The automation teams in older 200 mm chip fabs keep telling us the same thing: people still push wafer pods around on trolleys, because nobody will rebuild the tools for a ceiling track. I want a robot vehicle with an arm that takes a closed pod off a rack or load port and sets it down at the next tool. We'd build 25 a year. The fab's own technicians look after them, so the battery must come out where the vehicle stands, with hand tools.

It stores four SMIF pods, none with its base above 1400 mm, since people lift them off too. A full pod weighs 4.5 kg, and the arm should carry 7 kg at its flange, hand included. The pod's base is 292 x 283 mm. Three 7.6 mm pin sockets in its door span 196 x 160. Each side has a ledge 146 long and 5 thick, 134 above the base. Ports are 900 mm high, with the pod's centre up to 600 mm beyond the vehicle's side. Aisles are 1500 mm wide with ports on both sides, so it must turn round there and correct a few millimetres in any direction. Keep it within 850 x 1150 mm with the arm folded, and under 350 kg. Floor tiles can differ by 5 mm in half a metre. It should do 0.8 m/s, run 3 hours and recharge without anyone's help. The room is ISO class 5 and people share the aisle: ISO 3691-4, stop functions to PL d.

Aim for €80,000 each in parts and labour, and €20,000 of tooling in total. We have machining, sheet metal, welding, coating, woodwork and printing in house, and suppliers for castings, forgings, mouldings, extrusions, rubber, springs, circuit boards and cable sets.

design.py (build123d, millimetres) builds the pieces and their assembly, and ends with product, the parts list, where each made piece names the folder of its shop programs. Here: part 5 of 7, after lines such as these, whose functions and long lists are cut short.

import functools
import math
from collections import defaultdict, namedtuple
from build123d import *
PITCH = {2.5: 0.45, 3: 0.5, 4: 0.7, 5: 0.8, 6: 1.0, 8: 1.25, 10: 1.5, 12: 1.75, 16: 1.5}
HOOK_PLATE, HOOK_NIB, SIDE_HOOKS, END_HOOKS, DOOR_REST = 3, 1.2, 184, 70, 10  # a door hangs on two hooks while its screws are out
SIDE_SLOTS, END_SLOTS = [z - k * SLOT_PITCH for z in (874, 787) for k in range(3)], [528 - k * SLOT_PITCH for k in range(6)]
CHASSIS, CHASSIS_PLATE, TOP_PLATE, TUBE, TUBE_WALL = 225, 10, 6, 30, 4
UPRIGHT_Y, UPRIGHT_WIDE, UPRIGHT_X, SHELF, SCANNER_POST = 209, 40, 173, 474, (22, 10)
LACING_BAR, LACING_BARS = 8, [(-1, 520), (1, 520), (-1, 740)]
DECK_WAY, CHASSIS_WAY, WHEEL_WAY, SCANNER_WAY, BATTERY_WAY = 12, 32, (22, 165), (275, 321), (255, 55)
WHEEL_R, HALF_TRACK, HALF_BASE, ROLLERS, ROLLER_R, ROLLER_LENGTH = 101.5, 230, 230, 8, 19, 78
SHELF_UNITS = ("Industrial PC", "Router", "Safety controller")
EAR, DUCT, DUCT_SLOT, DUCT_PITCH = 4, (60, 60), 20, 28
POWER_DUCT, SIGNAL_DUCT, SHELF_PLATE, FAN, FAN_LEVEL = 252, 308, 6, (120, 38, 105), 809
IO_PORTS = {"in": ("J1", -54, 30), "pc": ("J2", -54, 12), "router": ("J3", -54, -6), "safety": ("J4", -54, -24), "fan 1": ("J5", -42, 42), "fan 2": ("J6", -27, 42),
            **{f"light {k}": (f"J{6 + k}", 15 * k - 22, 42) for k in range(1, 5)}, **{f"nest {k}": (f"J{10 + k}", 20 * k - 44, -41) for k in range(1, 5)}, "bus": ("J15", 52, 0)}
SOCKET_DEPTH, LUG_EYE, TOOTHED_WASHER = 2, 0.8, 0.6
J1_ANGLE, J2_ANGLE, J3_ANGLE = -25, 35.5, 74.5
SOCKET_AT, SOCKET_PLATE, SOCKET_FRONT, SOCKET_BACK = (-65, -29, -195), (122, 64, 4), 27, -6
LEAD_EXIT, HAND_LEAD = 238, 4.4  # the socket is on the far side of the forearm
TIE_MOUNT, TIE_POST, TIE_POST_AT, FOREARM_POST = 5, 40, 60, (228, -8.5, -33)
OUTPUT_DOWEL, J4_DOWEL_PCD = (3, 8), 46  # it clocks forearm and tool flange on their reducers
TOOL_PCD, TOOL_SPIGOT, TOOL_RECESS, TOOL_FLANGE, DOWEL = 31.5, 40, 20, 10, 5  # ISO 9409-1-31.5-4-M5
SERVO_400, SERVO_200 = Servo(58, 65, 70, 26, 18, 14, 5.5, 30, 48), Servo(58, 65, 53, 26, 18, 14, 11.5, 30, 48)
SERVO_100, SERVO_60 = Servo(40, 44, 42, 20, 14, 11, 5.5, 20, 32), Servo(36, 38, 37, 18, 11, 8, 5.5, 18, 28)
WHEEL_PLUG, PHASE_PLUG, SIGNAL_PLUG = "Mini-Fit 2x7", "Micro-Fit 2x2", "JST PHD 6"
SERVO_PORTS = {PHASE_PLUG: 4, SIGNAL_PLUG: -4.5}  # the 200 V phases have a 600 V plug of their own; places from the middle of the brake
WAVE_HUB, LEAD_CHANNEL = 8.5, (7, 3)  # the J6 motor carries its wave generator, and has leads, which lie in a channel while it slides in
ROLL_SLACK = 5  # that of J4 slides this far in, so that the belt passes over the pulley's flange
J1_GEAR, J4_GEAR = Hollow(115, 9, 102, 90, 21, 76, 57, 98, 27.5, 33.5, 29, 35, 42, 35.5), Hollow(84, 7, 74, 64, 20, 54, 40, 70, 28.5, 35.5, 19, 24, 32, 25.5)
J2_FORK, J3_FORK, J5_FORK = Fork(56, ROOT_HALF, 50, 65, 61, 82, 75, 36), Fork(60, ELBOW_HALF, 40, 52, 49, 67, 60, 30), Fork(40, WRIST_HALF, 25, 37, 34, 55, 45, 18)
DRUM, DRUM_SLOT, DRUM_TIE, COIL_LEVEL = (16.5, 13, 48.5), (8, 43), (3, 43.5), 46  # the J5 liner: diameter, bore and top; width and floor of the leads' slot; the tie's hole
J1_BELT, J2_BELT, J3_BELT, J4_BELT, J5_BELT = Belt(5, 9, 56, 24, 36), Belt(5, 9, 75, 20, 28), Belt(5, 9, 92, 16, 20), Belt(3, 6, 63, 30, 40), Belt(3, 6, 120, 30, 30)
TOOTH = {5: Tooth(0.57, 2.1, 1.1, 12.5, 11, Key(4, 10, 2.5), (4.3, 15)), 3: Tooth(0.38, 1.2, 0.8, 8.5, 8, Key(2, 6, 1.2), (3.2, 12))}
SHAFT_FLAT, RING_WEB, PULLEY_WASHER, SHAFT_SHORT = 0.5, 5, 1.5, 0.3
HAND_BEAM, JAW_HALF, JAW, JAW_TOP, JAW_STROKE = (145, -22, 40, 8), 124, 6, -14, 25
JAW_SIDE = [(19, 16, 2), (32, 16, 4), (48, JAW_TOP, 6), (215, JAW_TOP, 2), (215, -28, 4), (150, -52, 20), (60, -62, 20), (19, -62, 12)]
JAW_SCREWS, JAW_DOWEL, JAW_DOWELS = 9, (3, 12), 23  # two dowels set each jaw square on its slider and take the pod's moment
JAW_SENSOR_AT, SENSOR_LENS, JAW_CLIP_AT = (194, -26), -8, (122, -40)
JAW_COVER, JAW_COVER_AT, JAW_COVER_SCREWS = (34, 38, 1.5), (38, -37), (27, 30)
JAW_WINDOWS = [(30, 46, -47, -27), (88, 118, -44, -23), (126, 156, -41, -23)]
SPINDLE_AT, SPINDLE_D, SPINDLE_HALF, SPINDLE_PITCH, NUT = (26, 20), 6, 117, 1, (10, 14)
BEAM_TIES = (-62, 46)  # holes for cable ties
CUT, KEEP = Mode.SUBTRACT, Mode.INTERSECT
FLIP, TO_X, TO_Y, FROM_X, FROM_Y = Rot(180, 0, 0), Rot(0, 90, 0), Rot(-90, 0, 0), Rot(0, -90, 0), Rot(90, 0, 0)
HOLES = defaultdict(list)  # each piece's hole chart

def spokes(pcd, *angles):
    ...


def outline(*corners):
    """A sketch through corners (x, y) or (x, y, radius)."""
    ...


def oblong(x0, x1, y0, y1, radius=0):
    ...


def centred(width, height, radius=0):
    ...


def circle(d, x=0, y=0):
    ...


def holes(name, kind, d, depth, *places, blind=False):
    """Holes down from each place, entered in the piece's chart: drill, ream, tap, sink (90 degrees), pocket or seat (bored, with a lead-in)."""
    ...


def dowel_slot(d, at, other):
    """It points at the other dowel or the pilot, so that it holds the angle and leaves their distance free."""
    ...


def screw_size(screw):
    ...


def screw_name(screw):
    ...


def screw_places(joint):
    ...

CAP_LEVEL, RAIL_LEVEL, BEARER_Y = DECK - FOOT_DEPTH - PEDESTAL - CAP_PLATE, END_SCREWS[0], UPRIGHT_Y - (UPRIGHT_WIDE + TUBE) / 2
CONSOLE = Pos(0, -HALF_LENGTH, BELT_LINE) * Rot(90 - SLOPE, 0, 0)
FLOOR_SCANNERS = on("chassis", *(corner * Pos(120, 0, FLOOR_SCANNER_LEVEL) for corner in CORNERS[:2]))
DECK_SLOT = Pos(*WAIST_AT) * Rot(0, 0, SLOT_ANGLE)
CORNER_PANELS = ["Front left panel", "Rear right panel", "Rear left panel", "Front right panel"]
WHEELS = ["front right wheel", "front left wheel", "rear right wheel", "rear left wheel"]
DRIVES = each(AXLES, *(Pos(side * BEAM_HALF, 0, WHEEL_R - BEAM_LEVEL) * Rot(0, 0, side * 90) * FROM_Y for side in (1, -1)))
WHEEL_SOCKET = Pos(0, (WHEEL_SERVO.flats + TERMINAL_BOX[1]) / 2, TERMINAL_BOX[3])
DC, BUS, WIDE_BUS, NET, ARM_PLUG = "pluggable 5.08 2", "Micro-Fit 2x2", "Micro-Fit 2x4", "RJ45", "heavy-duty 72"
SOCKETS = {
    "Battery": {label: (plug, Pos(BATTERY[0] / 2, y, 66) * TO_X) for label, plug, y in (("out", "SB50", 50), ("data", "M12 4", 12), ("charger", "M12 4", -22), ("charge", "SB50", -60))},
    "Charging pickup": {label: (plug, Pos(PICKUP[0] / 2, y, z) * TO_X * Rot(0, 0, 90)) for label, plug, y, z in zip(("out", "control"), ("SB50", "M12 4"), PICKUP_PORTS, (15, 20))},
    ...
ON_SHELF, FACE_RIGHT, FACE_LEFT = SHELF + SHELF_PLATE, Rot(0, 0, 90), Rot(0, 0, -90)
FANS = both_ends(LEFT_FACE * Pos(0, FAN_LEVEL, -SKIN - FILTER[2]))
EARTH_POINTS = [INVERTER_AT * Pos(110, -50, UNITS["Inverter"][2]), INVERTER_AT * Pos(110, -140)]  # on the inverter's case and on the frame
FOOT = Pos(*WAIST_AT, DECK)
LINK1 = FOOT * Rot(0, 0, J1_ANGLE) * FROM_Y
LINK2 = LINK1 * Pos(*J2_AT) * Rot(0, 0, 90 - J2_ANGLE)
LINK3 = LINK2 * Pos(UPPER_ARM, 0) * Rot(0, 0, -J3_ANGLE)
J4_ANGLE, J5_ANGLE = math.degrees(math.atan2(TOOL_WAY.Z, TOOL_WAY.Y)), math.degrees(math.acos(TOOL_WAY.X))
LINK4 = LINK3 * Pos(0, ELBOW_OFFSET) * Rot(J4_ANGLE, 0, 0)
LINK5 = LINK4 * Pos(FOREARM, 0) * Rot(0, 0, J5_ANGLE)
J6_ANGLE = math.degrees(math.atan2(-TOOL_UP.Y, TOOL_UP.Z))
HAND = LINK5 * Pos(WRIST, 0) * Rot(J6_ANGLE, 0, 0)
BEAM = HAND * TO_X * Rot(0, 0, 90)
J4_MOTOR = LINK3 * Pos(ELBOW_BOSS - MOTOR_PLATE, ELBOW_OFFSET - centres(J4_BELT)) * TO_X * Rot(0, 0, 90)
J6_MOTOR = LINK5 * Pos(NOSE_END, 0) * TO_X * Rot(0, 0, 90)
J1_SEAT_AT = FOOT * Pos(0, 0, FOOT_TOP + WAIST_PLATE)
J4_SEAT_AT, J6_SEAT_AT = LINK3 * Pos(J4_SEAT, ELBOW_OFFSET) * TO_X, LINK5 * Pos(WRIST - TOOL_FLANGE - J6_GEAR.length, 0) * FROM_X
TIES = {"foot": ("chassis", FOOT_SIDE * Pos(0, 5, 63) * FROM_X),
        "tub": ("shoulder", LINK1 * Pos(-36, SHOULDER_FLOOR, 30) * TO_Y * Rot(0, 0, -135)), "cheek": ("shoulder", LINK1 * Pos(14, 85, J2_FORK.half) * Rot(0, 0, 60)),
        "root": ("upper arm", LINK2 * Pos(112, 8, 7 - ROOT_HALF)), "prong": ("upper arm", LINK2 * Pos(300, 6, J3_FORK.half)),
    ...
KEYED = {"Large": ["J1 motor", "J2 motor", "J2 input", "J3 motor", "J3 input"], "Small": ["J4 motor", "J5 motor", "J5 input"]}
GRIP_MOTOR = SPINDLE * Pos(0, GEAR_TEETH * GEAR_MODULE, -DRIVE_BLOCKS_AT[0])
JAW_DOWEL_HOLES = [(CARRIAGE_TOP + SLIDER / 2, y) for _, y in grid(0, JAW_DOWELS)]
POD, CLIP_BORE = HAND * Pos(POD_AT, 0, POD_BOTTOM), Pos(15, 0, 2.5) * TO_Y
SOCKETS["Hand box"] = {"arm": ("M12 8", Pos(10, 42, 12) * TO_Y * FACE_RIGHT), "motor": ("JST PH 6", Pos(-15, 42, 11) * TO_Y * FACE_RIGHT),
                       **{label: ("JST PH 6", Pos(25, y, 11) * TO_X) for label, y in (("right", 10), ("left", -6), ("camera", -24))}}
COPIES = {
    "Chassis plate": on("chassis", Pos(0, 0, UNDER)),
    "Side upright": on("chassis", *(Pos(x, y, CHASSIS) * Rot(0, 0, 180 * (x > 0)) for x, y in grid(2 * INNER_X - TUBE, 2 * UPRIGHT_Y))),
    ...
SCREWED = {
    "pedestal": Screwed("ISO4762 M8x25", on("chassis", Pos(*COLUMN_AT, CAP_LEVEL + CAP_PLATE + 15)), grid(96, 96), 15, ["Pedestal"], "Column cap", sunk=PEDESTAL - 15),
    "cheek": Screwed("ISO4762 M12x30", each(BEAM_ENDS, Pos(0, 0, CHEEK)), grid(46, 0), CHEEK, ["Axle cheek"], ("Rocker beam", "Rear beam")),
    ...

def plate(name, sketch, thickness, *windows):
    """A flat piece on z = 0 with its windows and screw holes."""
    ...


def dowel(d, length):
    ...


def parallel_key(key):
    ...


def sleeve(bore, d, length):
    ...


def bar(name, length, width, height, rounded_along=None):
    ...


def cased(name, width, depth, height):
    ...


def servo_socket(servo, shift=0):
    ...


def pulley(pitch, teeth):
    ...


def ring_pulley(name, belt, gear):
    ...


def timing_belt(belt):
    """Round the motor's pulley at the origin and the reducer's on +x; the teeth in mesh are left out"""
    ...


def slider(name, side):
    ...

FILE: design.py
def make_pulley_20():
    return pulley(J2_BELT.pitch, J2_BELT.motor)


def make_pulley_28():
    return pulley(J2_BELT.pitch, J2_BELT.reducer)


def make_pulley_36():
    return ring_pulley("Pulley 36", J1_BELT, J1_GEAR)


def make_pulley_16():
    return pulley(J3_BELT.pitch, J3_BELT.motor)


def make_pulley_30():
    return pulley(J5_BELT.pitch, J5_BELT.motor)


def make_pulley_40():
    return ring_pulley("Pulley 40", J4_BELT, J4_GEAR)


def make_large_pulley_key():
    return parallel_key(TOOTH[5].key)


def make_small_pulley_key():
    return parallel_key(TOOTH[3].key)


def make_large_pulley_washer():
    return sleeve(*TOOTH[5].washer, PULLEY_WASHER)


def make_small_pulley_washer():
    return sleeve(*TOOTH[3].washer, PULLEY_WASHER)


def make_output_dowel():
    return dowel(*OUTPUT_DOWEL)


def make_j1_belt():
    return timing_belt(J1_BELT)


def make_j2_belt():
    return timing_belt(J2_BELT)


def make_j3_belt():
    return timing_belt(J3_BELT)


def make_j4_belt():
    return timing_belt(J4_BELT)


def make_j5_belt():
    return timing_belt(J5_BELT)


def make_flange_dowel():
    return dowel(DOWEL, 12)


def make_jaw_stop():
    return dowel(DOWEL, 14)


def make_left_slider():
    return slider("Left slider", 1)


def make_right_slider():
    return slider("Right slider", -1)


def make_jaw():
    """The sensor looks at the pod through the round hole."""
    with BuildPart() as part:
        add(plate("Jaw", outline(*JAW_SIDE), JAW, *(oblong(*window, 5) for window in JAW_WINDOWS), circle(7, JAW_SENSOR_AT[0] + SENSOR_LENS, JAW_SENSOR_AT[1])))
        holes("Jaw", "ream", JAW_DOWEL[0], JAW, *((*p, JAW) for p in JAW_DOWEL_HOLES))
        extrude(dowel_slot(JAW_DOWEL[0], *JAW_DOWEL_HOLES), amount=JAW, mode=CUT)
    return part.part


def make_jaw_dowel():
    return dowel(*JAW_DOWEL)


def make_jaw_cover():
    return plate("Jaw cover", centred(*JAW_COVER[:2], 3), JAW_COVER[2], circle(4))


def make_jaw_sensor():
    return bar("Jaw sensor", 24, 8, 14, Axis.Y)


def make_lead_screw():
    return plate("Lead screw", circle(SPINDLE_D - 0.04), 2 * SPINDLE_HALF)


def make_lead_nut():
    return sleeve(SPINDLE_D + 0.04, NUT[0] + 0.04, NUT[1])


def make_hood_back():
    return plate("Hood back", outline((-54, HAND_BEAM[2] + 0.5), (54, HAND_BEAM[2] + 0.5), (54, 62, 6), (-54, 62, 6)), 2)


def make_hand_box():
    return cased("Hand box", 50, 84, 22)


# ---------------------------------------------------------------- the product's lists

SCREWS = {}  # each screwed joint's copies
for title, screwed in SCREWED.items():
    listed = COPIES.setdefault(screw_name(screwed.screw), [])
    SCREWS[title] = [f"{screw_name(screwed.screw)}-{len(listed) + k + 1}" for k in range(len(screw_places(screwed)))]
    listed += screw_places(screwed)


def placed(piece, name):
    return [place * piece for _, place in COPIES[name]]


def place_of(copy):
    name, _, number = copy.rpartition("-")
    return COPIES[name][int(number) - 1][1]


def all_of(*names):
    return [f"{name}-{k + 1}" for name in names for k in range(len(COPIES[name]))]


def point(place, x=0, y=0, z=0):
    return [round(v, 4) for v in (place * Pos(x, y, z)).position]


def way(place, x=0, y=0, z=0):
    return [round(v, 7) for v in (place * Pos(x, y, z)).position - place.position]


def made(folder, material, finish, **more):
    return {"folder": folder, "material": material, "finish": finish, **more}


def bought(name, sold_as, material, grams, finish, **more):
    threads = [{"male": False, "d": h.d, "pitch": PITCH[h.d], "from": point(h.place), "to": point(h.place, z=-h.depth)} for h in HOLES[name] if h.kind == "tap"]
    return {"bought": sold_as, "material": material, "grams": grams, "finish": finish, **({"threads": threads} if threads else {}), **more}


def bought_screw(screw):
    standard, d, length = screw_size(screw)
    if standard == "PANEL":
        thread = {"male": True, "d": d, "pitch": PITCH[d], "from": [0, 0, 0], "to": [0, 0, -length]}
        return {"bought": f"flat head panel screw {screw.split()[1]}", "material": "stainless steel 304", "finish": "stainless steel", "grams": 6, "threads": [thread]}
    return {"bought": screw, **({"finish": "stainless steel"} if standard in ("ISO7380", "ISO10642") else {})}


# ---------------------------------------------------------------- order of assembly

UP, DOWN, RIGHT, LEFT, BACK, FRONT = (0, 0, 1), (0, 0, -1), (1, 0, 0), (-1, 0, 0), (0, 1, 0), (0, -1, 0)


def named(*items):
    """A piece's name stands for all its copies."""
    return [copy for item in items for copy in (all_of(item) if item in COPIES else [item])]


def first(*items):
    return [{"put": named(*items)}]


def put(items, side, travel, frame=Pos()):
    """One step; the side that it comes from is taken in that frame."""
    return [{"put": named(*([items] if isinstance(items, str) else items)), "from": way(frame, *side), "travel": travel}]


def steer(item, *moves, frame=Pos()):
    return [{"put": named(item), "path": [way(frame, *move) for move in moves]}]


def fit(item, side=UP, travel=40):
    """A step for each copy, from that side of its own frame."""
    return [step for copy in named(item) for step in put(copy, side, travel, place_of(copy))]


def fasten(title, *seats, path=None):
    """The screws of a joint, at all its seats or at those numbered; inside the frame, with their way out."""
    joint, sets = SCREWED[title], defaultdict(list)
    for k, copy in enumerate(SCREWS[title]):
        if not seats or k // len(joint.pattern) + 1 in seats:
            sets[tuple(way(place_of(copy), *UP))].append(copy)
    if path:
        return [{"put": copies, "path": path} for copies in sets.values()]
    return [step for side, copies in sets.items() for step in put(copies, side, screw_size(joint.screw)[2] + joint.sunk + 8)]


def group(name, steps):
    return [{"group": name, "steps": steps}]


def servo_unit(rating, k):
    return [f"Servo {rating} {part}-{k}" for part in ("stator", "rotor", "brake", "encoder")]


def reducer_unit(j):
    return all_of(f"{j} reducer housing", f"{j} reducer output", f"{j} wave generator")


LIFT = (0, 0, 110)  # over the units on the chassis plate
WHEEL_HUBS = ["Left-hand wheel hub-1", "Right-hand wheel hub-1", "Right-hand wheel hub-2", "Left-hand wheel hub-2"]
WHEEL_ROLLERS = [all_of("Wheel roller")[k * ROLLERS:(k + 1) * ROLLERS] for k in range(4)]


def frame_steps():
    return (first("Chassis plate") + put(["Rocker lug", "Rocker stop", "Skirt guard"], DOWN, 70) + put("Side upright", UP, 40) + put(["End rail-2", "End rail-4", "Column"], UP, 700) + put("End upright", UP, 700)
            + put(["End rail-1", "End rail-3", "Shelf bearer", "Lacing bar"], UP, 460) + put("Column cap", UP, 300) + put("Scanner post", UP, 700) + put("Door rest", UP, 220)
            + put("Top plate", UP, 40) + put("Chassis grommet", DOWN, 200))


def axle_steps(*drives):
    steps = tie_steps(*(f"{WHEELS[k - 1]} axle" for k in drives))
    for k in drives:
        axis = DRIVES[k - 1][1]
        steps += group(f"drive {k}", first(f"Axle cheek-{k}") + put([f"{part}-{k}" for part in ("Wheel gearbox", "Wheel motor", "Wheel shaft", "Brake lever")], DOWN, 120, axis) + fasten("wheel drive", k))
        steps += put(all_of("Cheek dowel")[2 * k - 2:2 * k], UP, 30, axis) + put(f"@drive {k}", UP, 160, axis) + fasten("cheek", k) + fit(f"Wheel key-{k}", UP, 20)
        steps += put([WHEEL_HUBS[k - 1], *WHEEL_ROLLERS[k - 1]], UP, 90, axis) + fit(f"End washer-{k}") + fasten("shaft end", k)
    return steps


def running_gear_steps():
    return (group("rear axle", first("Rear beam") + put("Earthing strap", DOWN, 20) + fasten("earthing strap") + axle_steps(3, 4)) + put("Axle spacer", DOWN, 220) + put("@rear axle", DOWN, 220) + fasten("rear axle", path=[LIFT, (0, 300, 0)])
            + put("Rocker buffer", DOWN, 220) + fasten("buffer", path=[LIFT, (0, -300, 0)])
            + group("rocker", first("Rocker beam") + fit("Rocker bush", DOWN) + axle_steps(1, 2)) + put("@rocker", DOWN, 220)
            + fit("Rocker pin", DOWN, 260) + fit("End washer-5") + fasten("rocker pin")
            + group("tray", first("Battery tray") + fit("Clinch nut") + fit("Glide strip", RIGHT, 380) + fasten("glide strips") + tie_steps("charging", "charger control")
                    + put("Charging pickup", DOWN, 40) + fasten("pickup"))
            + put("@tray", DOWN, 230) + fasten("battery tray") + put("Charge fuse", DOWN, 230) + fasten("Charge fuse", path=[(0, 0, -230)])
            + put("Battery", LEFT, 520) + steer("Battery retainer", (-50, 0, 0), (0, 0, 40), (-100, 0, 0)) + fasten("battery") + fasten("battery retainer"))


def cabinet_steps():
    steps = steer("Arm controller", (0, 0, 5), (560, 0, 0)) + fasten("Arm controller")
    for k in (list(TIES).index(wheel) + 1 for wheel in WHEELS):
        path = [LIFT, (0, -place_of(f"Tie mount-{k}").position.Y, 0), (400, 0, 0)]
        steps += steer(f"Tie mount-{k}", *path) + fasten("tie mounts", k, path=path)
    for k in (k for k, name in enumerate(TIES, 1) if "speed" in name):
        path = [(0, 0, -60), (0, -BEARER_Y, 0), (500, 0, 0)]
        steps += steer(f"Tie mount-{k}", *path) + fasten("tie mounts", k, path=path)
    for name in ("Power duct", "Main fuse", "Main contactor", "Fuse block", "Converter", "Inverter", "Wheel amplifier"):
        path = [LIFT, (-10, -COPIES[name][0][1].position.Y, 0), (-560, 0, 0)]
        steps += steer(name, *path) + fasten(name, path=path)
    steps += steer("Toothed washer", LIFT, (-560, 0, 0)) + fasten("earth", path=[LIFT, (-560, 0, 0)])
    shelf = first("Shelf")
    for name in ("Signal duct", *SHELF_UNITS):
        shelf += put(name, UP, 90) + fasten(name)
    shelf += put("Board spacer", UP, 90) + put("Distribution board", UP, 90) + fasten("distribution board")
    steps += group("shelf", shelf) + steer("@shelf", (0, 0, 10), (-580, 0, 0)) + fasten("shelf")
    for k in (1, 2):
        steps += group(f"fan {k}", first(f"Fan plate-{k}") + fit(f"Fan-{k}", DOWN) + fasten("fans", k)) + put(f"@fan {k}", DOWN, 60, FANS[k - 1][1]) + fasten("fan plates", k, path=[way(FANS[k - 1][1], z=-130), (0, -700, 0)])
    for k in range(1, 5):
        steps += fit(f"Scanner-{k}", UP, 60)
    return steps + fasten("front scanners") + fasten("side scanners")


def pulley_steps(body, wheel):
    size = next(size for size, bodies in KEYED.items() if body in bodies)
    k = KEYED[size].index(body) + 1
    return fit(f"{size} pulley key-{k}", UP, 6) + fit(wheel) + fit(f"{size} pulley washer-{k}") + fasten(f"{size.lower()} pulleys", k)


def motor_group(j, rating, k, plate_copy, *more):
    """A motor on its plate, with its pulley."""
    return group(f"{j} motor", first(*servo_unit(rating, k)) + fit(plate_copy) + fasten(f"{rating} motor", k) + pulley_steps(f"{j} motor", AXES[j].pulleys[0]) + list(more))


def tie_steps(*names):
    numbers = [list(TIES).index(name) + 1 for name in names]
    return [step for k in numbers for step in fit(f"Tie mount-{k}", UP, 80) + fasten("tie mounts", k)]


def fork_steps(j, link, inside=()):
    """With the link in its fork: the reducer, its output screws through the bearing's seat, what lies inside, then bearing and trunnion."""
    return (put(reducer_unit(j), DOWN, 70, link) + fasten(f"{j} housing") + fasten(f"{j} output") + list(inside)
            + put([f"{j} bearing outer ring", f"{j} bearing inner ring"], UP, 50, link) + fit(f"{j} trunnion", DOWN) + fasten(f"{j} trunnion"))


def motor_in(j, link):
    return put(f"@{j} motor", DOWN, 140, link) + fasten(f"{j} motor plate")


def belt_steps(j):
    return pulley_steps(f"{j} input", AXES[j].pulleys[1]) + belt_on(j)


def belt_on(j):  # an endless belt goes on slack, with the second pulley; then the motor is drawn back in its slots
    return [{"put": all_of(f"{j} belt"), "in_place": "wound"}]


def waist_steps():
    drive = (first("Waist plate") + put(reducer_unit("J1"), UP, 60) + fasten("J1 housing") + fit("Pulley 36") + fasten("J1 pulley") + put("Waist spacer", DOWN, 50)
             + motor_group("J1", "400 W", 1, "Large motor plate-1") + put("@J1 motor", DOWN, 50) + fasten("J1 motor plate") + belt_on("J1"))
    return (first("Foot") + tie_steps("foot") + group("waist drive", drive) + put("@waist drive", UP, 170) + fasten("waist plate")
            + fit("Socket plate") + fasten("socket plate") + fit("Arm socket") + fasten("arm socket"))


def robot_steps():
    """The arm is built on the bench and lowered into the frame."""
    arm = waist_steps() + arm_steps() + hand_steps() + arm_cover_steps()
    return (put("Pedestal", UP, 300) + fasten("pedestal") + put("Foot dowel", UP, 300) + group("arm", arm) + put("@arm", UP, 280)
            + [{"put": SCREWS["foot"][::2], "path": [(0, 0, 50), (0, -100, 0), (250, 0, 0)]}, {"put": SCREWS["foot"][1::2], "path": [(0, 0, 90), (0, 120, 0)]}])


def nest_steps():
    steps = put("Rear deck", LEFT, 260, DECK_SLOT) + put("Deck insert", RIGHT, 120, DECK_SLOT) + put("Front deck", UP, 30) + [step for screw in SCREWS["deck"] for step in fit(screw, UP, 20)]
    steps += steer("Deck grommet", (0, 0, -20), (-120, 0, 0)) + put("Aerial", UP, 30) + put("Nest spacer", UP, 30)
    steps += fit("Stop disc-2") + put(["Stop button body-2", "Stop button head-2"], UP, 50) + steer("Ring nut-4", (0, 0, -30), (0, 120, 0))
    for k, nest in enumerate(all_of("Lower nest plate", "Upper nest plate"), 1):
        steps += group(f"nest {k}", first(nest) + put([*all_of("Nest pin")[3 * k - 3:3 * k], f"Sensor block-{k}", f"Nest stop-{k}"], UP, 30) + fit(f"Pod sensor-{k}")
                       + fasten("nest pins", k) + fasten("sensor blocks", k) + fasten("nest stops", k) + fasten("pod sensors", k))
    for k in (1, 2):
        steps += put(f"@nest {k}", UP, 50) + fasten("lower nests", k)
        steps += group(f"post {k}", first(f"Post-{k}") + fit(f"Post plug-{k}", DOWN) + fit(f"Post grommet-{k}", DOWN) + put(all_of("Post dowel")[2 * k - 2:2 * k], DOWN, 40)
                       + group(f"nest arm {k}", first(f"Nest arm-{k}") + put(all_of("Nest dowel")[2 * k - 2:2 * k], BACK, 20)) + put(f"@nest arm {k}", FRONT, 40) + fasten("nest arms", k)
                       + fit(f"Nest tray-{k}", DOWN, 60) + fasten("nest trays", k) + fit(f"Pod guide-{k}", BACK) + fasten("pod guides", k))
        steps += put(f"@post {k}", UP, 60) + fasten("posts", k, path=[(0, 0, -180), (-120, 0, 0)]) + put(f"@nest {k + 2}", UP, 160) + fasten("upper nests", k)
    return steps + put("Post cap", UP, 20) + fasten("post caps") + put("Guard rail", LEFT, 30) + fasten("guard rails")


def arm_steps():
    shoulder = first("Shoulder") + put("J1 seal", DOWN, 20) + put("J1 liner", DOWN, 30) + tie_steps("tub", "cheek")
    saddle = first("Saddle") + [{"put": all_of("Saddle gasket"), "in_place": "wound"}]
    upper_arm = first("Upper arm") + put("J2 seal", DOWN, 50, LINK2) + tie_steps("root", "prong")
    elbow = first("Elbow") + put("J3 seal", DOWN, 30, LINK3) + fasten("elbow top")
    roll_gear = first(*reducer_unit("J4")) + fit("Pulley 40") + fasten("J4 pulley") + fit("Output dowel-1")
    # The belt is hung on the reducer's pulley first. The motor is raised, a finger in the window lifts the belt over its flange, and it is drawn down until the belt is taut
    roll_motor = (belt_on("J4") + motor_group("J4", "100 W", 1, "Roll motor plate-1", *fit("Tie post-1"))
                  + steer("@J4 motor", (0, ROLL_SLACK, 0), (-20, 0, 0), (0, -ROLL_SLACK, 0), (-100, 0, 0), frame=LINK3) + fasten("J4 motor plate"))
    forearm = first("Forearm") + put("J4 seal", LEFT, 20, LINK4) + put("J4 liner", LEFT, 30, LINK4) + fit("Lead socket") + fit("Index plate") + fasten("index plate")
    wrist = first("Wrist") + put("J5 seal", DOWN, 20, LINK5)
    nose = (first(*servo_unit("60 W", 1)) + fit("Wrist ring") + fasten("60 W motor")
            + fit("J6 wave generator", DOWN) + fit("Small pulley washer-4") + fasten("small pulleys", 4))
    # The dowel is pressed on the bench, with the output on an anvil that passes the housing's open back
    flange_gear = first("J6 reducer output", "J6 reducer housing") + fit("Output dowel-2")
    j6_drive = (group("nose", nose) + put("@nose", RIGHT, 80, LINK5)
                + group("flange gear", flange_gear) + put("@flange gear", RIGHT, 30, LINK5) + fasten("J6 housing") + fit("J5 liner"))
    return (group("shoulder", shoulder) + put("@shoulder", UP, 130) + fasten("J1 output")
            + motor_group("J2", "400 W", 2, "Motor cup-1") + motor_in("J2", LINK1) + group("saddle", saddle) + steer("@saddle", (0, 30, 0), (-150, 0, 0), frame=LINK1) + fasten("saddle")
            + group("upper arm", upper_arm) + put("@upper arm", RIGHT, 130, LINK2) + fork_steps("J2", LINK2) + fit("J2 liner", DOWN) + belt_steps("J2")
            + group("elbow", elbow) + put("@elbow", RIGHT, 130, LINK2) + fork_steps("J3", LINK3) + fit("J3 liner", DOWN)
            + motor_group("J3", "200 W", 1, "Large motor plate-2") + motor_in("J3", LINK2) + belt_steps("J3")
            + group("roll gear", roll_gear) + put("@roll gear", RIGHT, 70, LINK3) + fasten("J4 housing") + roll_motor
            + group("forearm", forearm) + put("@forearm", RIGHT, 90, LINK4) + fasten("J4 output") + fit("Tie post-2", UP, 80) + tie_steps("fork") + fit("Forearm plug", UP, 130)
            + group("wrist", wrist) + put("@wrist", RIGHT, 90, LINK4) + fork_steps("J5", LINK5, j6_drive)
            + motor_group("J5", "100 W", 2, "Small motor plate-1") + motor_in("J5", LINK4) + belt_steps("J5")
            + fit("Tool flange") + fasten("J6 output"))


def arm_cover_steps():
    steps = fit("Foot cover", FRONT) + fasten("foot cover")
    for name in ("Shoulder cover", "Upper arm cover", "Upper arm lid", "Elbow lid", "Forearm cover", "Shoulder belt cover", "Upper arm belt cover", "Forearm belt cover"):
        steps += fit(name, DOWN if "belt" in name else UP) + fasten(name.lower())
    cap = first("Elbow cap") + fit("Elbow gasket-1") + fit("Elbow gasket-2", DOWN)
    return steps + group("elbow cap", cap) + put("@elbow cap", LEFT, 40, LINK3) + fasten("elbow cap")


def hand_steps():
    drive = (first("Drive block-1") + put(["Grip motor", "Grip motor shaft"], DOWN, 30, GRIP_MOTOR) + fasten("grip motor") + fit("Grip gear-1") + fit("Lead screw", DOWN, 120)
             + fit("Grip gear-2", UP, 110) + fasten("grip gears") + fit("Drive block-2", UP, 110))
    beam = (first("Hand beam") + fit("Centring plug", DOWN) + fit("Flange dowel", DOWN) + put("Hand box", DOWN, 20, BEAM) + fasten("hand box") + tie_steps("hand"))
    for k, (name, side) in enumerate((("Left slider", RIGHT), ("Right slider", LEFT)), 1):
        screws = SCREWS["hand rails"][3 * k - 3:3 * k]
        beam += put([f"Hand rail-{k}", f"Hand carriage-{k}"], UP, 40, BEAM) + put(screws[::2], UP, 25, BEAM)
        beam += [step | {"aside": {f"Hand carriage-{k}": way(BEAM, 22 * side[0])}} for step in put(screws[1], UP, 25, BEAM)]
        beam += group(name, first(name) + fit(f"Lead nut-{k}", DOWN) + put(all_of("Jaw dowel")[2 * k - 2:2 * k], side, 20, BEAM) + put(f"Jaw-{k}", side, 20, BEAM) + fasten("jaws", k)
                      + put(all_of("Jaw pad")[2 * k - 2:2 * k], UP, 50) + fasten("jaw pads", 2 * k - 1, 2 * k) + put([f"Jaw sensor-{k}", f"Jaw cover-{k}", f"Jaw clip-{k}"], side, 20, BEAM)
                      + fasten("jaw sensors", k) + fasten("jaw covers", k) + fasten("jaw clips", k))
    beam += put("Jaw stop", UP, 20, BEAM) + group("grip drive", drive + put("@Left slider", RIGHT, 50, BEAM) + put("@Right slider", LEFT, 50, BEAM)) + put("@grip drive", UP, 40, BEAM) + fasten("drive blocks") + fasten("sliders")
    return (group("hand", beam) + put("@hand", UP, 40, BEAM) + fasten("hand") + fit("Hand hood") + fasten("hand hood") + fit("Hood back", BACK)
            + fit("Camera", FRONT) + fasten("camera"))


def cover_steps():
    steps = []
    for k, panel in enumerate(CORNER_PANELS, 1):
        side = LEFT if "left" in panel else RIGHT
        steps += group(panel, first(panel) + fit(f"Light lens-{k}") + fit(f"Light board-{k}", DOWN) + fasten("light boards", k)) + put(f"@{panel}", side, 250)
    steps += fasten("corner sides") + fasten("corner ends")
    for k in (1, 2):
        steps += group(f"floor scanner {k}", first(f"Scanner bracket-{k}") + put(all_of("Bracket gusset")[2 * k - 2:2 * k], LEFT, 70, FLOOR_SCANNERS[k - 1][1])
                       + fit(f"Scanner-{4 + k}", RIGHT) + fasten("floor scanners", k))
        steps += steer(f"@floor scanner {k}", (0, 0, -40), (220, 0, 0), frame=FLOOR_SCANNERS[k - 1][1]) + fasten("scanner brackets", k)
    screen = first("Screen bracket") + put(["Screen", "Screen glass"], UP, 50, CONSOLE) + fasten("screen")
    hood = (first("Console") + put("Console rib", DOWN, 30, CONSOLE) + put("Hood cheek", LEFT, 30) + put("Hood corner", LEFT, 30) + group("screen", screen) + put("@screen", DOWN, 40, CONSOLE) + fasten("screen bracket")
            + fit("Stop disc-1") + put(["Stop button body-1", "Stop button head-1"], UP, 50, CONSOLE) + fit("Key switch") + fit("Reset button") + put(all_of("Ring nut")[:3], DOWN, 40, CONSOLE))
    steps += group("front hood", hood) + put("@front hood", FRONT, 240)
    steps += group("rear hood", first("Rear hood") + fit("Release button") + fit("Ring nut-5", DOWN)) + put("@rear hood", BACK, 240) + fasten("hoods")
    for k in (1, 2):
        side_slats, end_slats = (all_of(name)[(k - 1) * len(slots):k * len(slots)] for name, slots in (("Side slat", SIDE_SLOTS), ("End slat", END_SLOTS)))
        steps += group(f"vent {k}", first(f"Vent panel-{k}") + put(side_slats, DOWN, 30, place_of(f"Vent panel-{k}")) + fit(f"Side filter-{k}", DOWN)) + put(f"@vent {k}", UP, 130, place_of(f"Vent panel-{k}"))
        hooks, hung = all_of("Door hook"), [(0, HOOK_NIB + 0.1, 0), (0, 0, 130)]
        steps += group(f"end door {k}", first(f"End door-{k}") + put(hooks[2 * k + 2:2 * k + 4] + end_slats, DOWN, 50, place_of(f"End door-{k}")) + fit(f"End filter-{k}", DOWN))
        steps += group(f"side door {k}", first(f"Side door-{k}") + put(hooks[2 * k - 2:2 * k], DOWN, 50, place_of(f"Side door-{k}")))
        steps += steer(f"@end door {k}", *hung, frame=place_of(f"End door-{k}")) + steer(f"@side door {k}", *hung, frame=place_of(f"Side door-{k}"))
    return steps + fasten("side doors") + fasten("end doors") + fit("End bezel", UP, 100) + fit("Side bezel", UP, 100)


def joined(how, a, b):
    """Pairs the copies of two pieces; a single copy goes with all of the other's."""
    a, b = named(*([a] if isinstance(a, str) else a)), named(*([b] if isinstance(b, str) else b))
    return [[copy, b[k % len(b)], how] for k, copy in enumerate(a)]


# ---------------------------------------------------------------- axes

# Link before and after, frame with the axis along z, range and angle as drawn, rated and peak torque, speed, motor, reducer's ratio, pulleys
# The ranges are the joints' own: the arm controller also keeps J5 from going below -90, and lets it above 90 only where J6 keeps the camera 5 mm off the forearm
# Rated is the lesser of what the reducer bears on average and motor x ratio x 0.75; peak is the reducer's, and J2's stays under the tilting moment of J1's bearing
# Speed is the lesser of the motor's and the reducer's limit; rated torque holds to 3000 rpm of the motor, and its rated power above that
Servoed = namedtuple("Servoed", "on moves frame low high drawn rated peak speed motor ratio pulleys")
AXES = {
    "J1": Servoed("chassis", "shoulder", J1_SEAT_AT, -180, 180, J1_ANGLE, 63, 137, 325, servo_unit("400 W", 1), 80, ["Pulley 24-1", "Pulley 36-1"]),
    "J2": Servoed("shoulder", "upper arm", LINK2 * FLIP, -110, 135, J2_ANGLE, 133, 233, 278, servo_unit("400 W", 2), 100, ["Pulley 20-1", "Pulley 28-1"]),
    "J3": Servoed("upper arm", "elbow", LINK3 * FLIP, -115, 162, J3_ANGLE, 60, 110, 312, servo_unit("200 W", 1), 100, ["Pulley 16-1", "Pulley 20-2"]),
    "J4": Servoed("elbow", "forearm", J4_SEAT_AT, -190, 190, J4_ANGLE, 22, 43, 365, servo_unit("100 W", 1), 80, ["Pulley 30-1", "Pulley 40-1"]),
    "J5": Servoed("forearm", "wrist", LINK5, -125, 125, J5_ANGLE, 19, 29, 487, servo_unit("100 W", 2), 80, ["Pulley 30-2", "Pulley 30-3"]),
    "J6": Servoed("wrist", "hand", J6_SEAT_AT * FLIP, -190, 190, J6_ANGLE, 7.7, 16, 487, servo_unit("60 W", 1), 80, None),
}
FORKED = ("J2", "J3", "J5")
RACK_TO_NEST = [((-5, -16.5, 18, -3.5, 5, 2), 0.7), ((-20, -16.5, 1.5, 53.5, -26.5, -49.5), 0.6), ((-42.5, -20, -1, 145.5, -9, -141), 0.7),
                ((-73.47, -16.7, -6.3, 144.2, 49.95, -142.3), 0.9), ((-73.47, -16.75, 3.06, 142.8, 49.98, -132.88), 0.7)]


def hinge(name, base, moves, frame, **more):
    return {"name": name, "type": "hinge", "on": base, "moves": moves, "at": point(frame), "axis": way(frame, *UP), **more}


def body_lists():
    bodies = defaultdict(list)
    for name, copies in COPIES.items():
        for k, (body, _) in enumerate(copies, 1):
            bodies[body].append(f"{name}-{k}")
    return dict(bodies)


# ---------------------------------------------------------------- wiring

def mouth(copy, by, place, **more):
    return {"on": copy, "by": by, "at": point(place), "out": way(place, *UP), "row": way(place, *RIGHT), **more}


def port(copy, label, **more):
    copy = named(copy)[0]
    by, place = SOCKETS[copy.rpartition("-")[0]][label]
    return mouth(copy, by, place_of(copy) * place, **({"pitch": 14} if by == "screw" else {"keyed": f"coded and labelled {label}"}), **more)


def board_port(label):
    return {"board": "Distribution board-1", "ref": IO_PORTS[label][0], "keyed": f"labelled {label}"}


def route(frame, *points):
    return [point(frame, *p) for p in points]


def tie(copy, at, along, frame=Pos()):
    return {"tie": copy, "at": point(frame, *at), "along": way(frame, *along)}


def mount(name, bundle):
    return tie(f"Tie mount-{list(TIES).index(name) + 1}", (0, 0, TIE_MOUNT + bundle / 2 + 0.3), RIGHT, TIES[name][1])


def run(harness, *stations):
    """Ends and holds by name, with points between them; each free length comes from the cutting list."""
    via, names = [], [s for s in stations if isinstance(s, str)]
    for station in stations:
        via.append(station if isinstance(station, str) else list(station))
        if isinstance(station, str) and station != names[-1]:
            via.append(FREE_LENGTHS.get(harness, {}).get(names[names.index(station) + 1], 0))
    return via


def duct_of(points):
    """Names the duct, if a stretch lies mostly in one."""
    points = [Vector(*p) for p in points if p]
    legs = list(zip(points, points[1:]))
    for duct, level, length in (("Power duct-1", CHASSIS, POWER_DUCT), ("Signal duct-1", ON_SHELF, SIGNAL_DUCT)):
        inside = lambda p: abs(p.X) < DUCT[0] / 2 and abs(p.Y) < length / 2 and 0 < p.Z - level < DUCT[1]
        if sum((b - a).length / 20 * inside(a + (b - a) * k / 20) for a, b in legs for k in range(20)) > 0.55 * sum((b - a).length for a, b in legs):
            return {"in": duct, "dressed": True}
    return {}


def lead(name, start, end, conductors, *stations, cover=None, after="@rear hood", dressed=True):
    """A harness with two ends; its stations are points and holds."""
    holds, runs, stretch = {}, [], ["a"]
    for station in (*stations, end):
        if isinstance(station, dict):
            label = "b" if station is end else f"t{len(holds) + 1}"
            holds |= {} if station is end else {label: station}
            in_duct = duct_of([holds.get(stretch[0], start).get("at"), *stretch[1:], station.get("at")])
            runs.append({"via": run(name, *stretch, label), "dressed": dressed, **in_duct, **({"cover": cover} if cover else {})})
            stretch = [label]
        else:
            stretch.append(station)
    return {"name": name, "after": after, "ends": {"a": start, "b": end}, "holds": holds, "runs": runs, **conductors}


def laced(number, start, stop, clock, d=4.2):
    """Onto a lacing bar at one x and off it at another, tied on the way; clock: degrees round the bar, from the back upward."""
    (end, level), (y, z) = LACING_BARS[number - 1], spokes(LACING_BAR + d + 0.6, clock)[0]
    at, toward = lambda x: (x, end * UPRIGHT_Y + y, level + z), math.copysign(1, stop - start)
    count = math.ceil(abs(stop - start) / 160)
    return [at(start), *(tie(f"Lacing bar-{number}", at(start + (stop - start) * (k + 0.5) / count), (toward, 0, 0)) for k in range(count)), at(stop)]


def wires(rows):
    return {"wires": [[net, f"a.{pin}", f"b.{pin}", size, amps] for pin, (net, size, amps) in enumerate(rows, 1)]}


def pair(plus, minus, size, amps):
    return wires([(plus, f"{size} red", amps), (minus, f"{size} black", amps)])


def cable(kind, d, amps, *nets, first_pin=1):
    cores = [[net, str(k), str(k), colour, amps] for k, (net, colour) in enumerate(zip(nets, CORE_COLOURS[first_pin - 1:]), first_pin)]
    return {"cables": [{"kind": kind, "d": d, "from": "a", "to": "b", **({"cores": cores} if cores else {"amps": amps})}]}


def servo_cores(axis, amps):
    """Net, colour and current of phases and earth, of the brake, and of the encoder's supply and data."""
    rows = [("U", "red", amps), ("V", "white", amps), ("W", "black", amps), ("PE", "green-yellow", 0), ("BRAKE+", "yellow", 0.4), ("BRAKE-", "brown", 0.4),
            ("5V", "orange", 0.1), ("GND", "grey", 0.1), ("SD+", "blue", 0.02), ("SD-", "violet", 0.02)]
    return [(f"{axis}_{net}", colour, load) for net, colour, load in rows]


def pinned(cores, start=1, end=1):
    """Cores on pins in a row, from these first pins at their two ends."""
    return [[net, str(start + k), str(end + k), colour, load] for k, (net, colour, load) in enumerate(cores)]


def wheel_cables(axis):
    cores = pinned(servo_cores(axis, 8.3) + [(f"{axis}_{track}", colour, 0.02) for track, colour in zip(TRACKS, ("white", "brown", "pink", "black"))])
    return {"cables": [{"kind": "6x1 motor cable", "d": 6.8, "from": "a", "to": "b", "cores": cores[:6]},
                       {"kind": "8x0.14 screened cable, twisted pairs", "d": 5, "from": "a", "to": "b", "cores": cores[6:]}]}


def to_duct(end, lane, toward):
    """From a socket through its slot of the duct, into a lane (x, z) that leads to the back (1) or the front (-1)."""
    x, y, z = end["at"]
    return [(math.copysign(45, x), y, z), (lane[0], y, z), (lane[0], y + 35 * toward, lane[1])]


def ducted(name, start, end, conductors, lane, toward, *stations, **more):
    return lead(name, start, end, conductors, *to_duct(start, lane, toward), *stations, **more)


CORE_COLOURS = ("brown", "white", "blue", "black", "grey", "pink", "violet", "orange")
TRACKS = ("SIN+", "SIN-", "COS+", "COS-")
HAND_SUPPLY, HAND_NET = ("HAND_24V", "GRIP_24V", "HAND_GND", "GRIP_GND"), ("TX+", "TX-", "RX+", "RX-")
ARM_SERVOS = dict(zip(AXES, ((SERVO_400, 2.6), (SERVO_400, 2.6), (SERVO_200, 1.5), (SERVO_100, 0.9), (SERVO_100, 0.9), (SERVO_60, 0.6))))
# In the arm's socket the phases take pins 1 to 24, and four empty pins part them from brakes, encoders and hand
PHASES = {j: pinned(servo_cores(j, amps)[:4], 1 + 4 * k) for k, (j, (_, amps)) in enumerate(ARM_SERVOS.items())}
SIGNALS = {j: pinned(servo_cores(j, amps)[4:], 29 + 6 * k) for k, (j, (_, amps)) in enumerate(ARM_SERVOS.items())}
SIGNALS["hand"] = pinned([(net, colour, 0.5 if net in HAND_SUPPLY else 0.02) for net, colour in zip(HAND_SUPPLY + HAND_NET, CORE_COLOURS)], 65)
FINE_CORE, J6_PLUGS = "AWG28 flex PTFE twisted pair", {"J6 phases": (PHASE_PLUG, 14), "J6": ("Micro-Fit 2x3", 2)}
STRIPS, STRIP_AT = {"cheek": ("shoulder", 1), "root": ("upper arm", -1), "prong": ("upper arm", 1), "post": ("elbow", -1)}, 10  # the jackets end this far from these ties, toward the joint
# Cutting list: for each harness, the free length up to each hold or end
FREE_LENGTHS = {
    "Arm": {"cheek": 155, "foot": 220, "J1 phases": 75, "J1": 80, "tub": 350, "J2 phases": 90, "J2": 85, "prong": 235, "J3 phases": 85, "J3": 95, "forearm": 236, "J5 phases": 32,
            "J5": 42, "hand": 125, "J4 phases": 65, "J4": 100, "cheek strip": 10, "root": 10, "prong strip": 10, "post": 10, "root strip": 215, "post strip": 205,
            "J6 phases": 115, "J6": 115},
    "Camera": {"b": 45}, "Right jaw sensor": {"t1": 65, "t2": 29, "t3": 185, "t4": 111, "b": 45}, "Fuse to contactor": {"b": 51}, "Contactor to fuse block": {"b": 175},
    "Front amplifier supply": {"b": 596}, "Rear amplifier supply": {"b": 508}, "Controller mains": {"t1": 215, "b": 345}, "Stop button": {"t1": 233, "b": 317},
    "Reset button": {"t1": 259, "b": 367}, "Arm stop": {"t1": 248, "b": 308}, "PC network": {"b": 259}, "Safety network": {"b": 265}, "Arm network": {"b": 695},
    "Screen": {"t1": 202, "b": 352}, "Aerial": {"t1": 147, "b": 430}, "Board bus": {"b": 504}, "Light 1": {"t1": 616, "t2": 112, "b": 368}, "Light 2": {"t1": 120, "b": 510},
    "Light 3": {"t1": 132, "t2": 144, "t3": 144, "b": 351}, "Light 4": {"t1": 621, "t2": 112, "b": 356}, "Nest 1": {"t1": 712, "t2": 103, "b": 243},
    "Nest 2": {"t1": 252, "t2": 158, "b": 460}, "Nest 3": {"t1": 768, "t2": 124, "b": 708}, "Nest 4": {"t1": 258, "t2": 121, "t3": 121, "b": 885},
    "24 V": {"t1": 306, "t2": 159, "b": 133}, "Router supply": {"b": 258}, "Safety supply": {"b": 140}, "Battery": {"b": 397}, "Earth": {"b": 140},
    "Front amplifier control": {"t1": 414, "b": 329}, "Rear amplifier control": {"b": 580}, "PC supply": {"b": 505}, "Wrist lead": {"t1": 690, "b": 67}, "Grip motor": {"b": 185},
    "Left jaw sensor": {"t1": 65, "t2": 29, "b": 205}, "Inverter supply": {"b": 195}, "Scanner 1": {"t1": 251, "t2": 124, "b": 390}, "Scanner 2": {"t1": 362, "b": 293},
    "Scanner 3": {"t1": 494, "t2": 112, "b": 216}, "Scanner 4": {"t1": 418, "t2": 114, "b": 402}, "Scanner 5": {"t1": 220, "t2": 136, "b": 574},
    "Scanner 6": {"t1": 420, "t2": 130, "b": 566}, "Scanner 6 network": {"t1": 277, "t2": 119, "b": 579}, "Scanner 5 network": {"t1": 457, "t2": 105, "b": 568},
    "Rear stop button": {"t1": 410, "t2": 127, "b": 488}, "Release button": {"t1": 428, "b": 424}, "Battery data": {"t1": 269, "t2": 102, "b": 629},

    "J6 motor": {"J6": 44, "J6 phases": 41, "drum": 52, "fork": 180}, "Arm cable": {"t1": 300, "b": 695}, "Front right wheel": {"t1": 485, "t2": 162, "b": 94},
    "Front left wheel": {"t1": 510, "t2": 162, "b": 94}, "Rear right wheel": {"t1": 95, "t2": 165, "b": 94}, "Rear left wheel": {"t1": 91, "t2": 165, "b": 94},
    "Contactor coil": {"b": 380}, "Charge fuse to battery": {"b": 122}, "Converter supply": {"b": 279}, "Front wheel speeds": {"t1": 355, "t2": 150, "t3": 150, "b": 305},
    "Rear wheel speeds": {"t1": 424, "t2": 100, "b": 300}, "Key switch": {"t1": 751, "b": 334}, "Fan 1": {"t1": 374, "t2": 127, "t3": 127, "b": 114},
    "Fan 2": {"t1": 358, "b": 99}, "Charging": {"t1": 30, "b": 176}, "Charger control": {"t1": 22, "b": 174},
}


def j6_plug(end, toward, other):
    """Half of an inline pair, which lies open on the forearm when the cover is off."""
    plug, y = J6_PLUGS[end]
    return {"on": "Forearm-1", "by": plug, "at": point(LINK4, 316, y, J5_FORK.half + 4.5), "out": way(LINK4, *toward), "row": way(LINK4, *BACK), "mates": f"{other}.{end}"}


def arm_harness():
    """Over J1 and J4 its wires and cables, none thicker than 2, lie loose along the axis and share the twist.

    J2 and J3 twist a stretch of only 55: there jackets and screens are stripped, and the cores lie loose in twisted pairs."""
    socket = place_of("Arm socket-1")
    holds = {name: mount(name, bundle) for name, bundle in zip(TIES, (10, 10, 9, 9, 8))}
    holds["post"] = tie("Tie post-1", (TIE_POST_AT - 7.5, 0, 6 - TIE_POST), UP, J4_MOTOR) | {"after": "Tie post-1"}
    holds["forearm"] = tie("Tie post-2", (FOREARM_POST[0], 0, 0), RIGHT, LINK4) | {"after": "Tie post-2"}
    for name, screw in zip(("foot", "tub"), SCREWS["tie mounts"]):
        holds[name]["after"] = screw
    ends = {"base": {"on": "Socket plate-1", "drawn": "Arm socket-1", "by": ARM_PLUG, "at": point(socket, z=SOCKET_BACK), "out": way(socket, *DOWN), "amps": 10, "fitted_in_place": True},
            "hand": port("Lead socket", "inside", after="Lead socket-1"), **{end: j6_plug(end, LEFT, "J6 motor") for end in J6_PLUGS}}
    for name, (body, side) in STRIPS.items():  # each tie grips the jackets
        at, along = (Vector(*holds[name][key]) for key in ("at", "along"))
        ends[f"{name} strip"] = {"by": "strip", "body": body, "at": point(Pos(at + along * side * STRIP_AT)), "along": holds[name]["along"]}
    conductors, cables, strips = [], [], [f"{name} strip" for name in STRIPS]
    for j, (servo, amps) in ARM_SERVOS.items():
        brake = AXES[j].motor[2]
        for end, (plug, shift) in zip((f"{j} phases", j), SERVO_PORTS.items()):
            ends.setdefault(end, mouth(brake, plug, place_of(brake) * servo_socket(servo, shift), keyed="only its own branch reaches it", after="@waist drive" if j == "J1" else f"@{j} motor"))
        conductors += [[net, f"base.{a}", f"{j} phases.{b}", f"AWG{22 if amps > 1 else 24} flex PTFE 600 V {colour}", load] for net, a, b, colour, load in PHASES[j]]
    for end, signals in SIGNALS.items():
        stations = ["base", *strips[:{"J1": 0, "J2": 0, "J3": 2}.get(end)], end]
        for leg, (start, stop) in enumerate(zip(stations, stations[1:])):
            cores = [[net, a, b if stop == end else a, colour, load] for net, a, b, colour, load in signals]
            if leg % 2:
                conductors += [[net, f"{start}.{a}", f"{stop}.{b}", f"{FINE_CORE} {colour}", load] for net, a, b, colour, load in cores]
            else:
                cables += [{"kind": f"{len(some)}x0.08 {screen}robot cable, twisted", "d": 1.2 + 0.2 * len(some), "from": start, "to": stop, "cores": some}
                           for some, screen in ((cores[:-4], ""), (cores[-4:], "screened "))]
    conductors += [["SCREEN", f"{start}.S", f"{stop}.S", "AWG24 flex PTFE green", 0] for start, stop in zip(strips[::2], strips[1::2])]  # drain wires carry the screens across
    loose = [("foot", *route(FOOT, (46, 5, -228), (25, 3, -244), (4, 1, -228), (0, 0, -200), (0, 0, -108), (0, 0, -40)), *route(LINK1, (-6, -25, 6), (-20, -21, 17)), "tub"),
             ("cheek strip", *route(LINK1, (30, 118, 67), (39, 141, 57)), *route(LINK2, (0, 0, 30), (16, 2, 6), (60, 6, -2)), "root strip"),
             ("prong strip", *route(LINK2, (365, 3, 70), (399, 0, 65)), *route(LINK3, (0, 2, 38), (-12, 18, 20), (-26, 34, 8)), "post strip"),
             ("post", *route(LINK3, (20, 34, 0), (38, 30, 0)), *route(LINK4, (112, 0, 0), (170, -6, -6)), "forearm")]
    braided = [("base", *route(FOOT, (-40, -24, -190), (-26, 10, -170), (0, 38, -150), (34, 26, -146), (48, 8, -168)), "foot"),
               ("tub", *route(LINK1, (-50, -10, 37), (-42, 10, 37), (-30, 28, 46), (-18, 46, 62), (0, 64, 66)), "cheek"),
               ("root", *route(LINK2, (148, -4, -12), (168, -6, 14), (190, 2, 40), (220, 8, 58), (255, 8, 68)), "prong")]
    shrunk = [(name, f"{name} strip")[::side] for name, (_, side) in STRIPS.items()]  # over the cut ends of the screens
    sleeved = [("base", *route(FOOT, (-46, -38, -186), (-54, -54, -182), (-50, -64, -191)), "J1 phases"), ("base", *route(FOOT, (-46, -36, -208), (-52, -54, -214), (-47, -64, -203)), "J1"),
               ("tub", *route(LINK1, (-52, -20, 33), (-62, -6, 18), (-56, 14, 11)), "J2 phases"), ("tub", *route(LINK1, (-52, -18, 36), (-58, -2, 27), (-50, 16, 20)), "J2"),
               ("root", *route(LINK2, (145, 14, -16), (165, 11, 0)), "J3 phases"), ("root", *route(LINK2, (142, 20, -12), (165, 14, 9)), "J3"),
               ("post", *route(LINK3, (13, 38, -5), (10, 29, -12), (-8, 27, -5)), "J4 phases"), ("post", *route(LINK3, (15, 40, -7), (10, 36, -19), (-10, 32, -16), (-21, 24, -3)), "J4"),
               ("forearm", "J5 phases"), ("forearm", *route(LINK4, (244, -6, 8)), "J5"),
               ("forearm", *route(LINK4, (250, -4, -8), (252, -6, -24), (238, 4, -20), (238, 14, -4)), "hand"),
               ("forearm", *route(LINK4, (244, 9, 3), (252, 16, 22), (268, 14, 41), (290, 14, 44.5)), "J6 phases"), ("forearm", *route(LINK4, (242, 6, 6), (248, 9, 26), (266, 4, 42), (290, 2, 44.5)), "J6")]
    runs = [{"via": run("Arm", *stations), **cover} for ways, cover in ((loose, {}), (braided, {"cover": "braid"}), (shrunk, {"cover": "shrink"}), (sleeved, {"cover": "sleeve"})) for stations in ways]
    return {"name": "Arm", "after": "Camera-1", "ends": ends, "holds": holds, "wires": conductors, "cables": cables, "runs": runs}


def j6_leads():
    """They cross J5 in a flat coil between two ties, so that they only bend, and no contact takes a pull."""
    r, (turn, steps, widest) = DRUM[0] / 2 + 2, (450 - J5_ANGLE, 10, 23)
    ends = {"motor": mouth("Servo 60 W brake-1", "lead", J6_MOTOR * servo_socket(SERVO_60) * Pos(0, 0, -LEAD_CHANNEL[1]), pitch=0.4),
            **{end: j6_plug(end, RIGHT, "Arm") for end in J6_PLUGS}}
    holds = {"drum": tie("J5 liner-1", (r, 0, COIL_LEVEL), BACK, LINK5), "fork": mount("fork", 4)}
    coil = [(*spokes(2 * (r + (widest - r) * k / steps), turn * k / steps)[0], COIL_LEVEL) for k in range(1, steps + 1)]
    ways = [("motor", *route(LINK5, (-1, 2, 28), (-3.5, 1, 39), (-2, -4, 44.5), (2, -9.5, COIL_LEVEL), (8.5, -7, COIL_LEVEL)), "drum", *route(LINK5, *coil), "fork"), *(("fork", end) for end in J6_PLUGS)]
    cores = [(end, size, core) for end, size, some in zip(J6_PLUGS, ("AWG24 flex PTFE 600 V", FINE_CORE), (PHASES["J6"], SIGNALS["J6"])) for core in some]
    return {"name": "J6 motor", "after": "Camera-1", "ends": ends, "holds": holds, "runs": [{"via": run("J6 motor", *stations), "cover": "sleeve"} for stations in ways],
            "wires": [[net, f"motor.{k}", f"{end}.{pin}", f"{size} {colour}", load] for k, (end, size, (net, _, pin, colour, load)) in enumerate(cores, 1)]}


def arm_cables():
    """From controller to foot, the phases and the signals each have a screened cable of their own."""
    straight = lambda groups: [[net, pin, pin, colour, load] for cores in groups.values() for net, pin, _, colour, load in cores]
    return {"cables": [{"kind": "24x0.5 screened motor cable 600 V", "d": 12, "from": "a", "to": "b", "cores": straight(PHASES)},
                       {"kind": "44x0.14 screened cable, twisted pairs", "d": 10, "from": "a", "to": "b", "cores": straight(SIGNALS)}]}


def hand_harnesses():
    sensor = lambda side: cable("3x0.08 robot cable", 2.4, 0.03, "HAND_24V", f"POD_{side}", "HAND_GND")
    along_jaw = lambda k, side: [{"by": f"Jaw clip-{k}", "at": point(place_of(f"Jaw clip-{k}") * CLIP_BORE), "along": way(HAND, *LEFT)}, tie(f"Jaw-{k}", (95, side * (JAW_HALF + JAW + 1.5), -20), LEFT, HAND)]
    tip = lambda k: mouth(f"Jaw sensor-{k}", "lead", place_of(f"Jaw sensor-{k}") * Pos(-12, 0) * FROM_X)
    along_beam = [tie("Hand beam-1", (x, HAND_BEAM[1] - 1.5, 4), RIGHT, BEAM) for x in BEAM_TIES]
    fitted = {"after": "Camera-1", "dressed": False}
    twin = [*cable("4x0.14 green robot cable, twisted pairs", HAND_LEAD, 0.1, *HAND_NET, first_pin=5)["cables"], *cable("4x0.25 grey robot cable", HAND_LEAD, 0.5, *HAND_SUPPLY)["cables"]]
    return [
        lead("Wrist lead", port("Lead socket", "outside", exit=way(LINK4, *LEFT)), port("Hand box", "arm", exit=way(BEAM, *LEFT)), {"cables": twin},
             *route(LINK4, (165, 60, 12), (152, 42, 50), (182, 18, 88), (240, 0, 102), (360, -24, 109)), *route(BEAM, (-90, 62, -90), (-66, 48, -36), (-20, 38, -14)), mount("hand", 2 * HAND_LEAD), **fitted),
        lead("Grip motor", mouth("Grip motor-1", "lead", GRIP_MOTOR * Pos(0, 0, -62) * FLIP), port("Hand box", "motor"), cable("4x0.14 green cable", 3.2, 0.5, "GRIP_24V", "OPEN", "GRIP_GND", "PULSES"),
             *route(BEAM, (76, 58, 18), (112, 80, 0), (130, 44, -11)), **fitted),
        lead("Camera", mouth("Camera-1", "lead", BEAM * Pos(38, -68, -11) * TO_X), port("Hand box", "camera"), cable("6x0.14 screened cable", 4.5, 0.3, "HAND_24V", "HAND_GND", *HAND_NET), **fitted),
        lead("Left jaw sensor", tip(1), port("Hand box", "left"), sensor("LEFT"), *along_jaw(1, 1), *route(BEAM, (138, -45, 68), (132, -76, 40), (95, -72, 20), (66, -54, 6), (68, -50, -10)), **fitted),
        lead("Right jaw sensor", tip(2), port("Hand box", "right"), sensor("RIGHT"), *along_jaw(2, -1), *route(BEAM, (-142, -26, 60), (-150, -32, 16), (-120, -30, 2)), *along_beam,
             *route(BEAM, (64, -31, -7)), **fitted)]


def power_harnesses():
    main, charge, branch = (pair("+48V", "PGND", *wire) for wire in (("10 mm2 silicone", 38), ("10 mm2 silicone", 30), ("AWG12 silicone", 17)))
    lugs = [{"on": screw, "by": "ring M5", "at": point(place, z=TOOTHED_WASHER), "out": list(out), "row": list(UP)} for screw, place, out in zip(SCREWS["earth"], EARTH_POINTS, (RIGHT, LEFT))]
    found = [
        lead("Battery", port("Battery", "out"), port("Main fuse", "in"), main, (255, 50, 132), (255, 57, 255), (255, 178, 255), (225, 205, 255), (165, 205, 255)),
        lead("Charging", port("Charging pickup", "out"), port("Charge fuse", "pickup"), charge, mount("charging", 15), (226, -56, 48), (226, -90, 110), cover="braid"),
        lead("Charge fuse to battery", port("Charge fuse", "pack"), port("Battery", "charge"), charge, (272, -60, 190), (272, -60, 132), cover="braid"),
        lead("Charger control", port("Charging pickup", "control"), port("Battery", "charger"), cable("4x0.25 cable", 4.2, 0.1, "ENABLE+", "ENABLE-", "COUPLED+", "COUPLED-"),
             mount("charger control", 4.2), (255, -10, 52), (255, -22, 132)),
        lead("Fuse to contactor", port("Main fuse", "out"), port("Main contactor", "in"), main),
        lead("Contactor to fuse block", port("Main contactor", "out"), port("Fuse block", "in"), main, (165, -60, 255), (165, -60, 320), (160, -126, 320)),
        lead("Inverter supply", port("Fuse block", "inverter"), port("Inverter", "in"), pair("+48V", "PGND", "AWG10 silicone", 28)),
        lead("Earth", *lugs, wires([("PE", "2.5 mm2 green-yellow", 0)]), (-95, 26, 308), (-85, 26, 240), after=SCREWS["earth"][1], dressed=False),
        ducted("Front amplifier supply", port("Fuse block", "front"), port("Wheel amplifier-1", "in"), branch, (6, 274), 1, (6, 205, 274), (-60, 240, 274), (-140, 240, 255)),
        lead("Rear amplifier supply", port("Fuse block", "rear"), port("Wheel amplifier-2", "in"), branch, (75, -140, 255), (19, -150, 274), (19, 210, 274), (25, 250, 255)),
        lead("Converter supply", port("Main fuse", "controls"), port("Converter", "in"), cable("2x1 cable", 5.1, 4, "+48V", "PGND"), (-62, 112, 257), (-78, 165, 255)),
        lead("Controller mains", port("Inverter", "out"), port("Arm controller", "mains"), cable("3x1 mains cable", 6.5, 5.7), (-222, -192, 395), (-250, -218, 470), laced(1, -250, -160, 180, 6.5)[1],
             (-160, -224, 570), (-168, -228, 700), (-170, -262, 745), dressed=False),
        lead("24 V", port("Converter", "out"), board_port("in"), cable("2x1 cable", 5.1, 6.5, "+24V", "GND"), (-195, 185, 330), (-195, 205, 430), *laced(2, -195, 123, 270, 5.1), (123, 158, 530)),
        lead("Arm cable", port("Arm controller", "arm", amps=10), mouth("Arm socket-1", ARM_PLUG, place_of("Arm socket-1") * Pos(0, 0, SOCKET_FRONT), amps=10), arm_cables(),
             (50, -285, 785), (0, -235, 800), (-60, -211, 766), laced(3, -60, -180, 90, 22)[1], (-186, -150, 748), (-176, -60, 730), (-176, 100, 715), (-110, 265, 705), dressed=False),
    ]
    ways = [[(-112, 255, 255), (-70, 222, 253), (-8, 162, 253), (14, 120, 242), (16, 85, 235)], [(-168, 250, 255), (-112, 228, 240), (-48, 155, 238), (-17, 125, 238), (-16, 90, 235)], [], []]
    for k, (wheel, points, side, end) in enumerate(zip(WHEELS, ways, (1, -1, 1, -1), (-1, -1, 1, 1)), 1):
        motor = mouth(f"Wheel motor-{k}", WHEEL_PLUG, place_of(f"Wheel motor-{k}") * WHEEL_SOCKET, keyed=f"labelled {wheel}")
        corner = lambda *places: [(side * x, end * y, z) for x, y, z in places]
        found.append(lead(wheel.capitalize(), port(f"Wheel amplifier-{(k + 1) // 2}", wheel.split()[1]), motor, wheel_cables(f"W{k}"), *points, mount(wheel, 11.8),
                          *corner((*WHEEL_WAY, 222), (26, 162, 180), (30, 185, 150)), mount(f"{wheel} axle", 11.8), dressed=False))
    return found
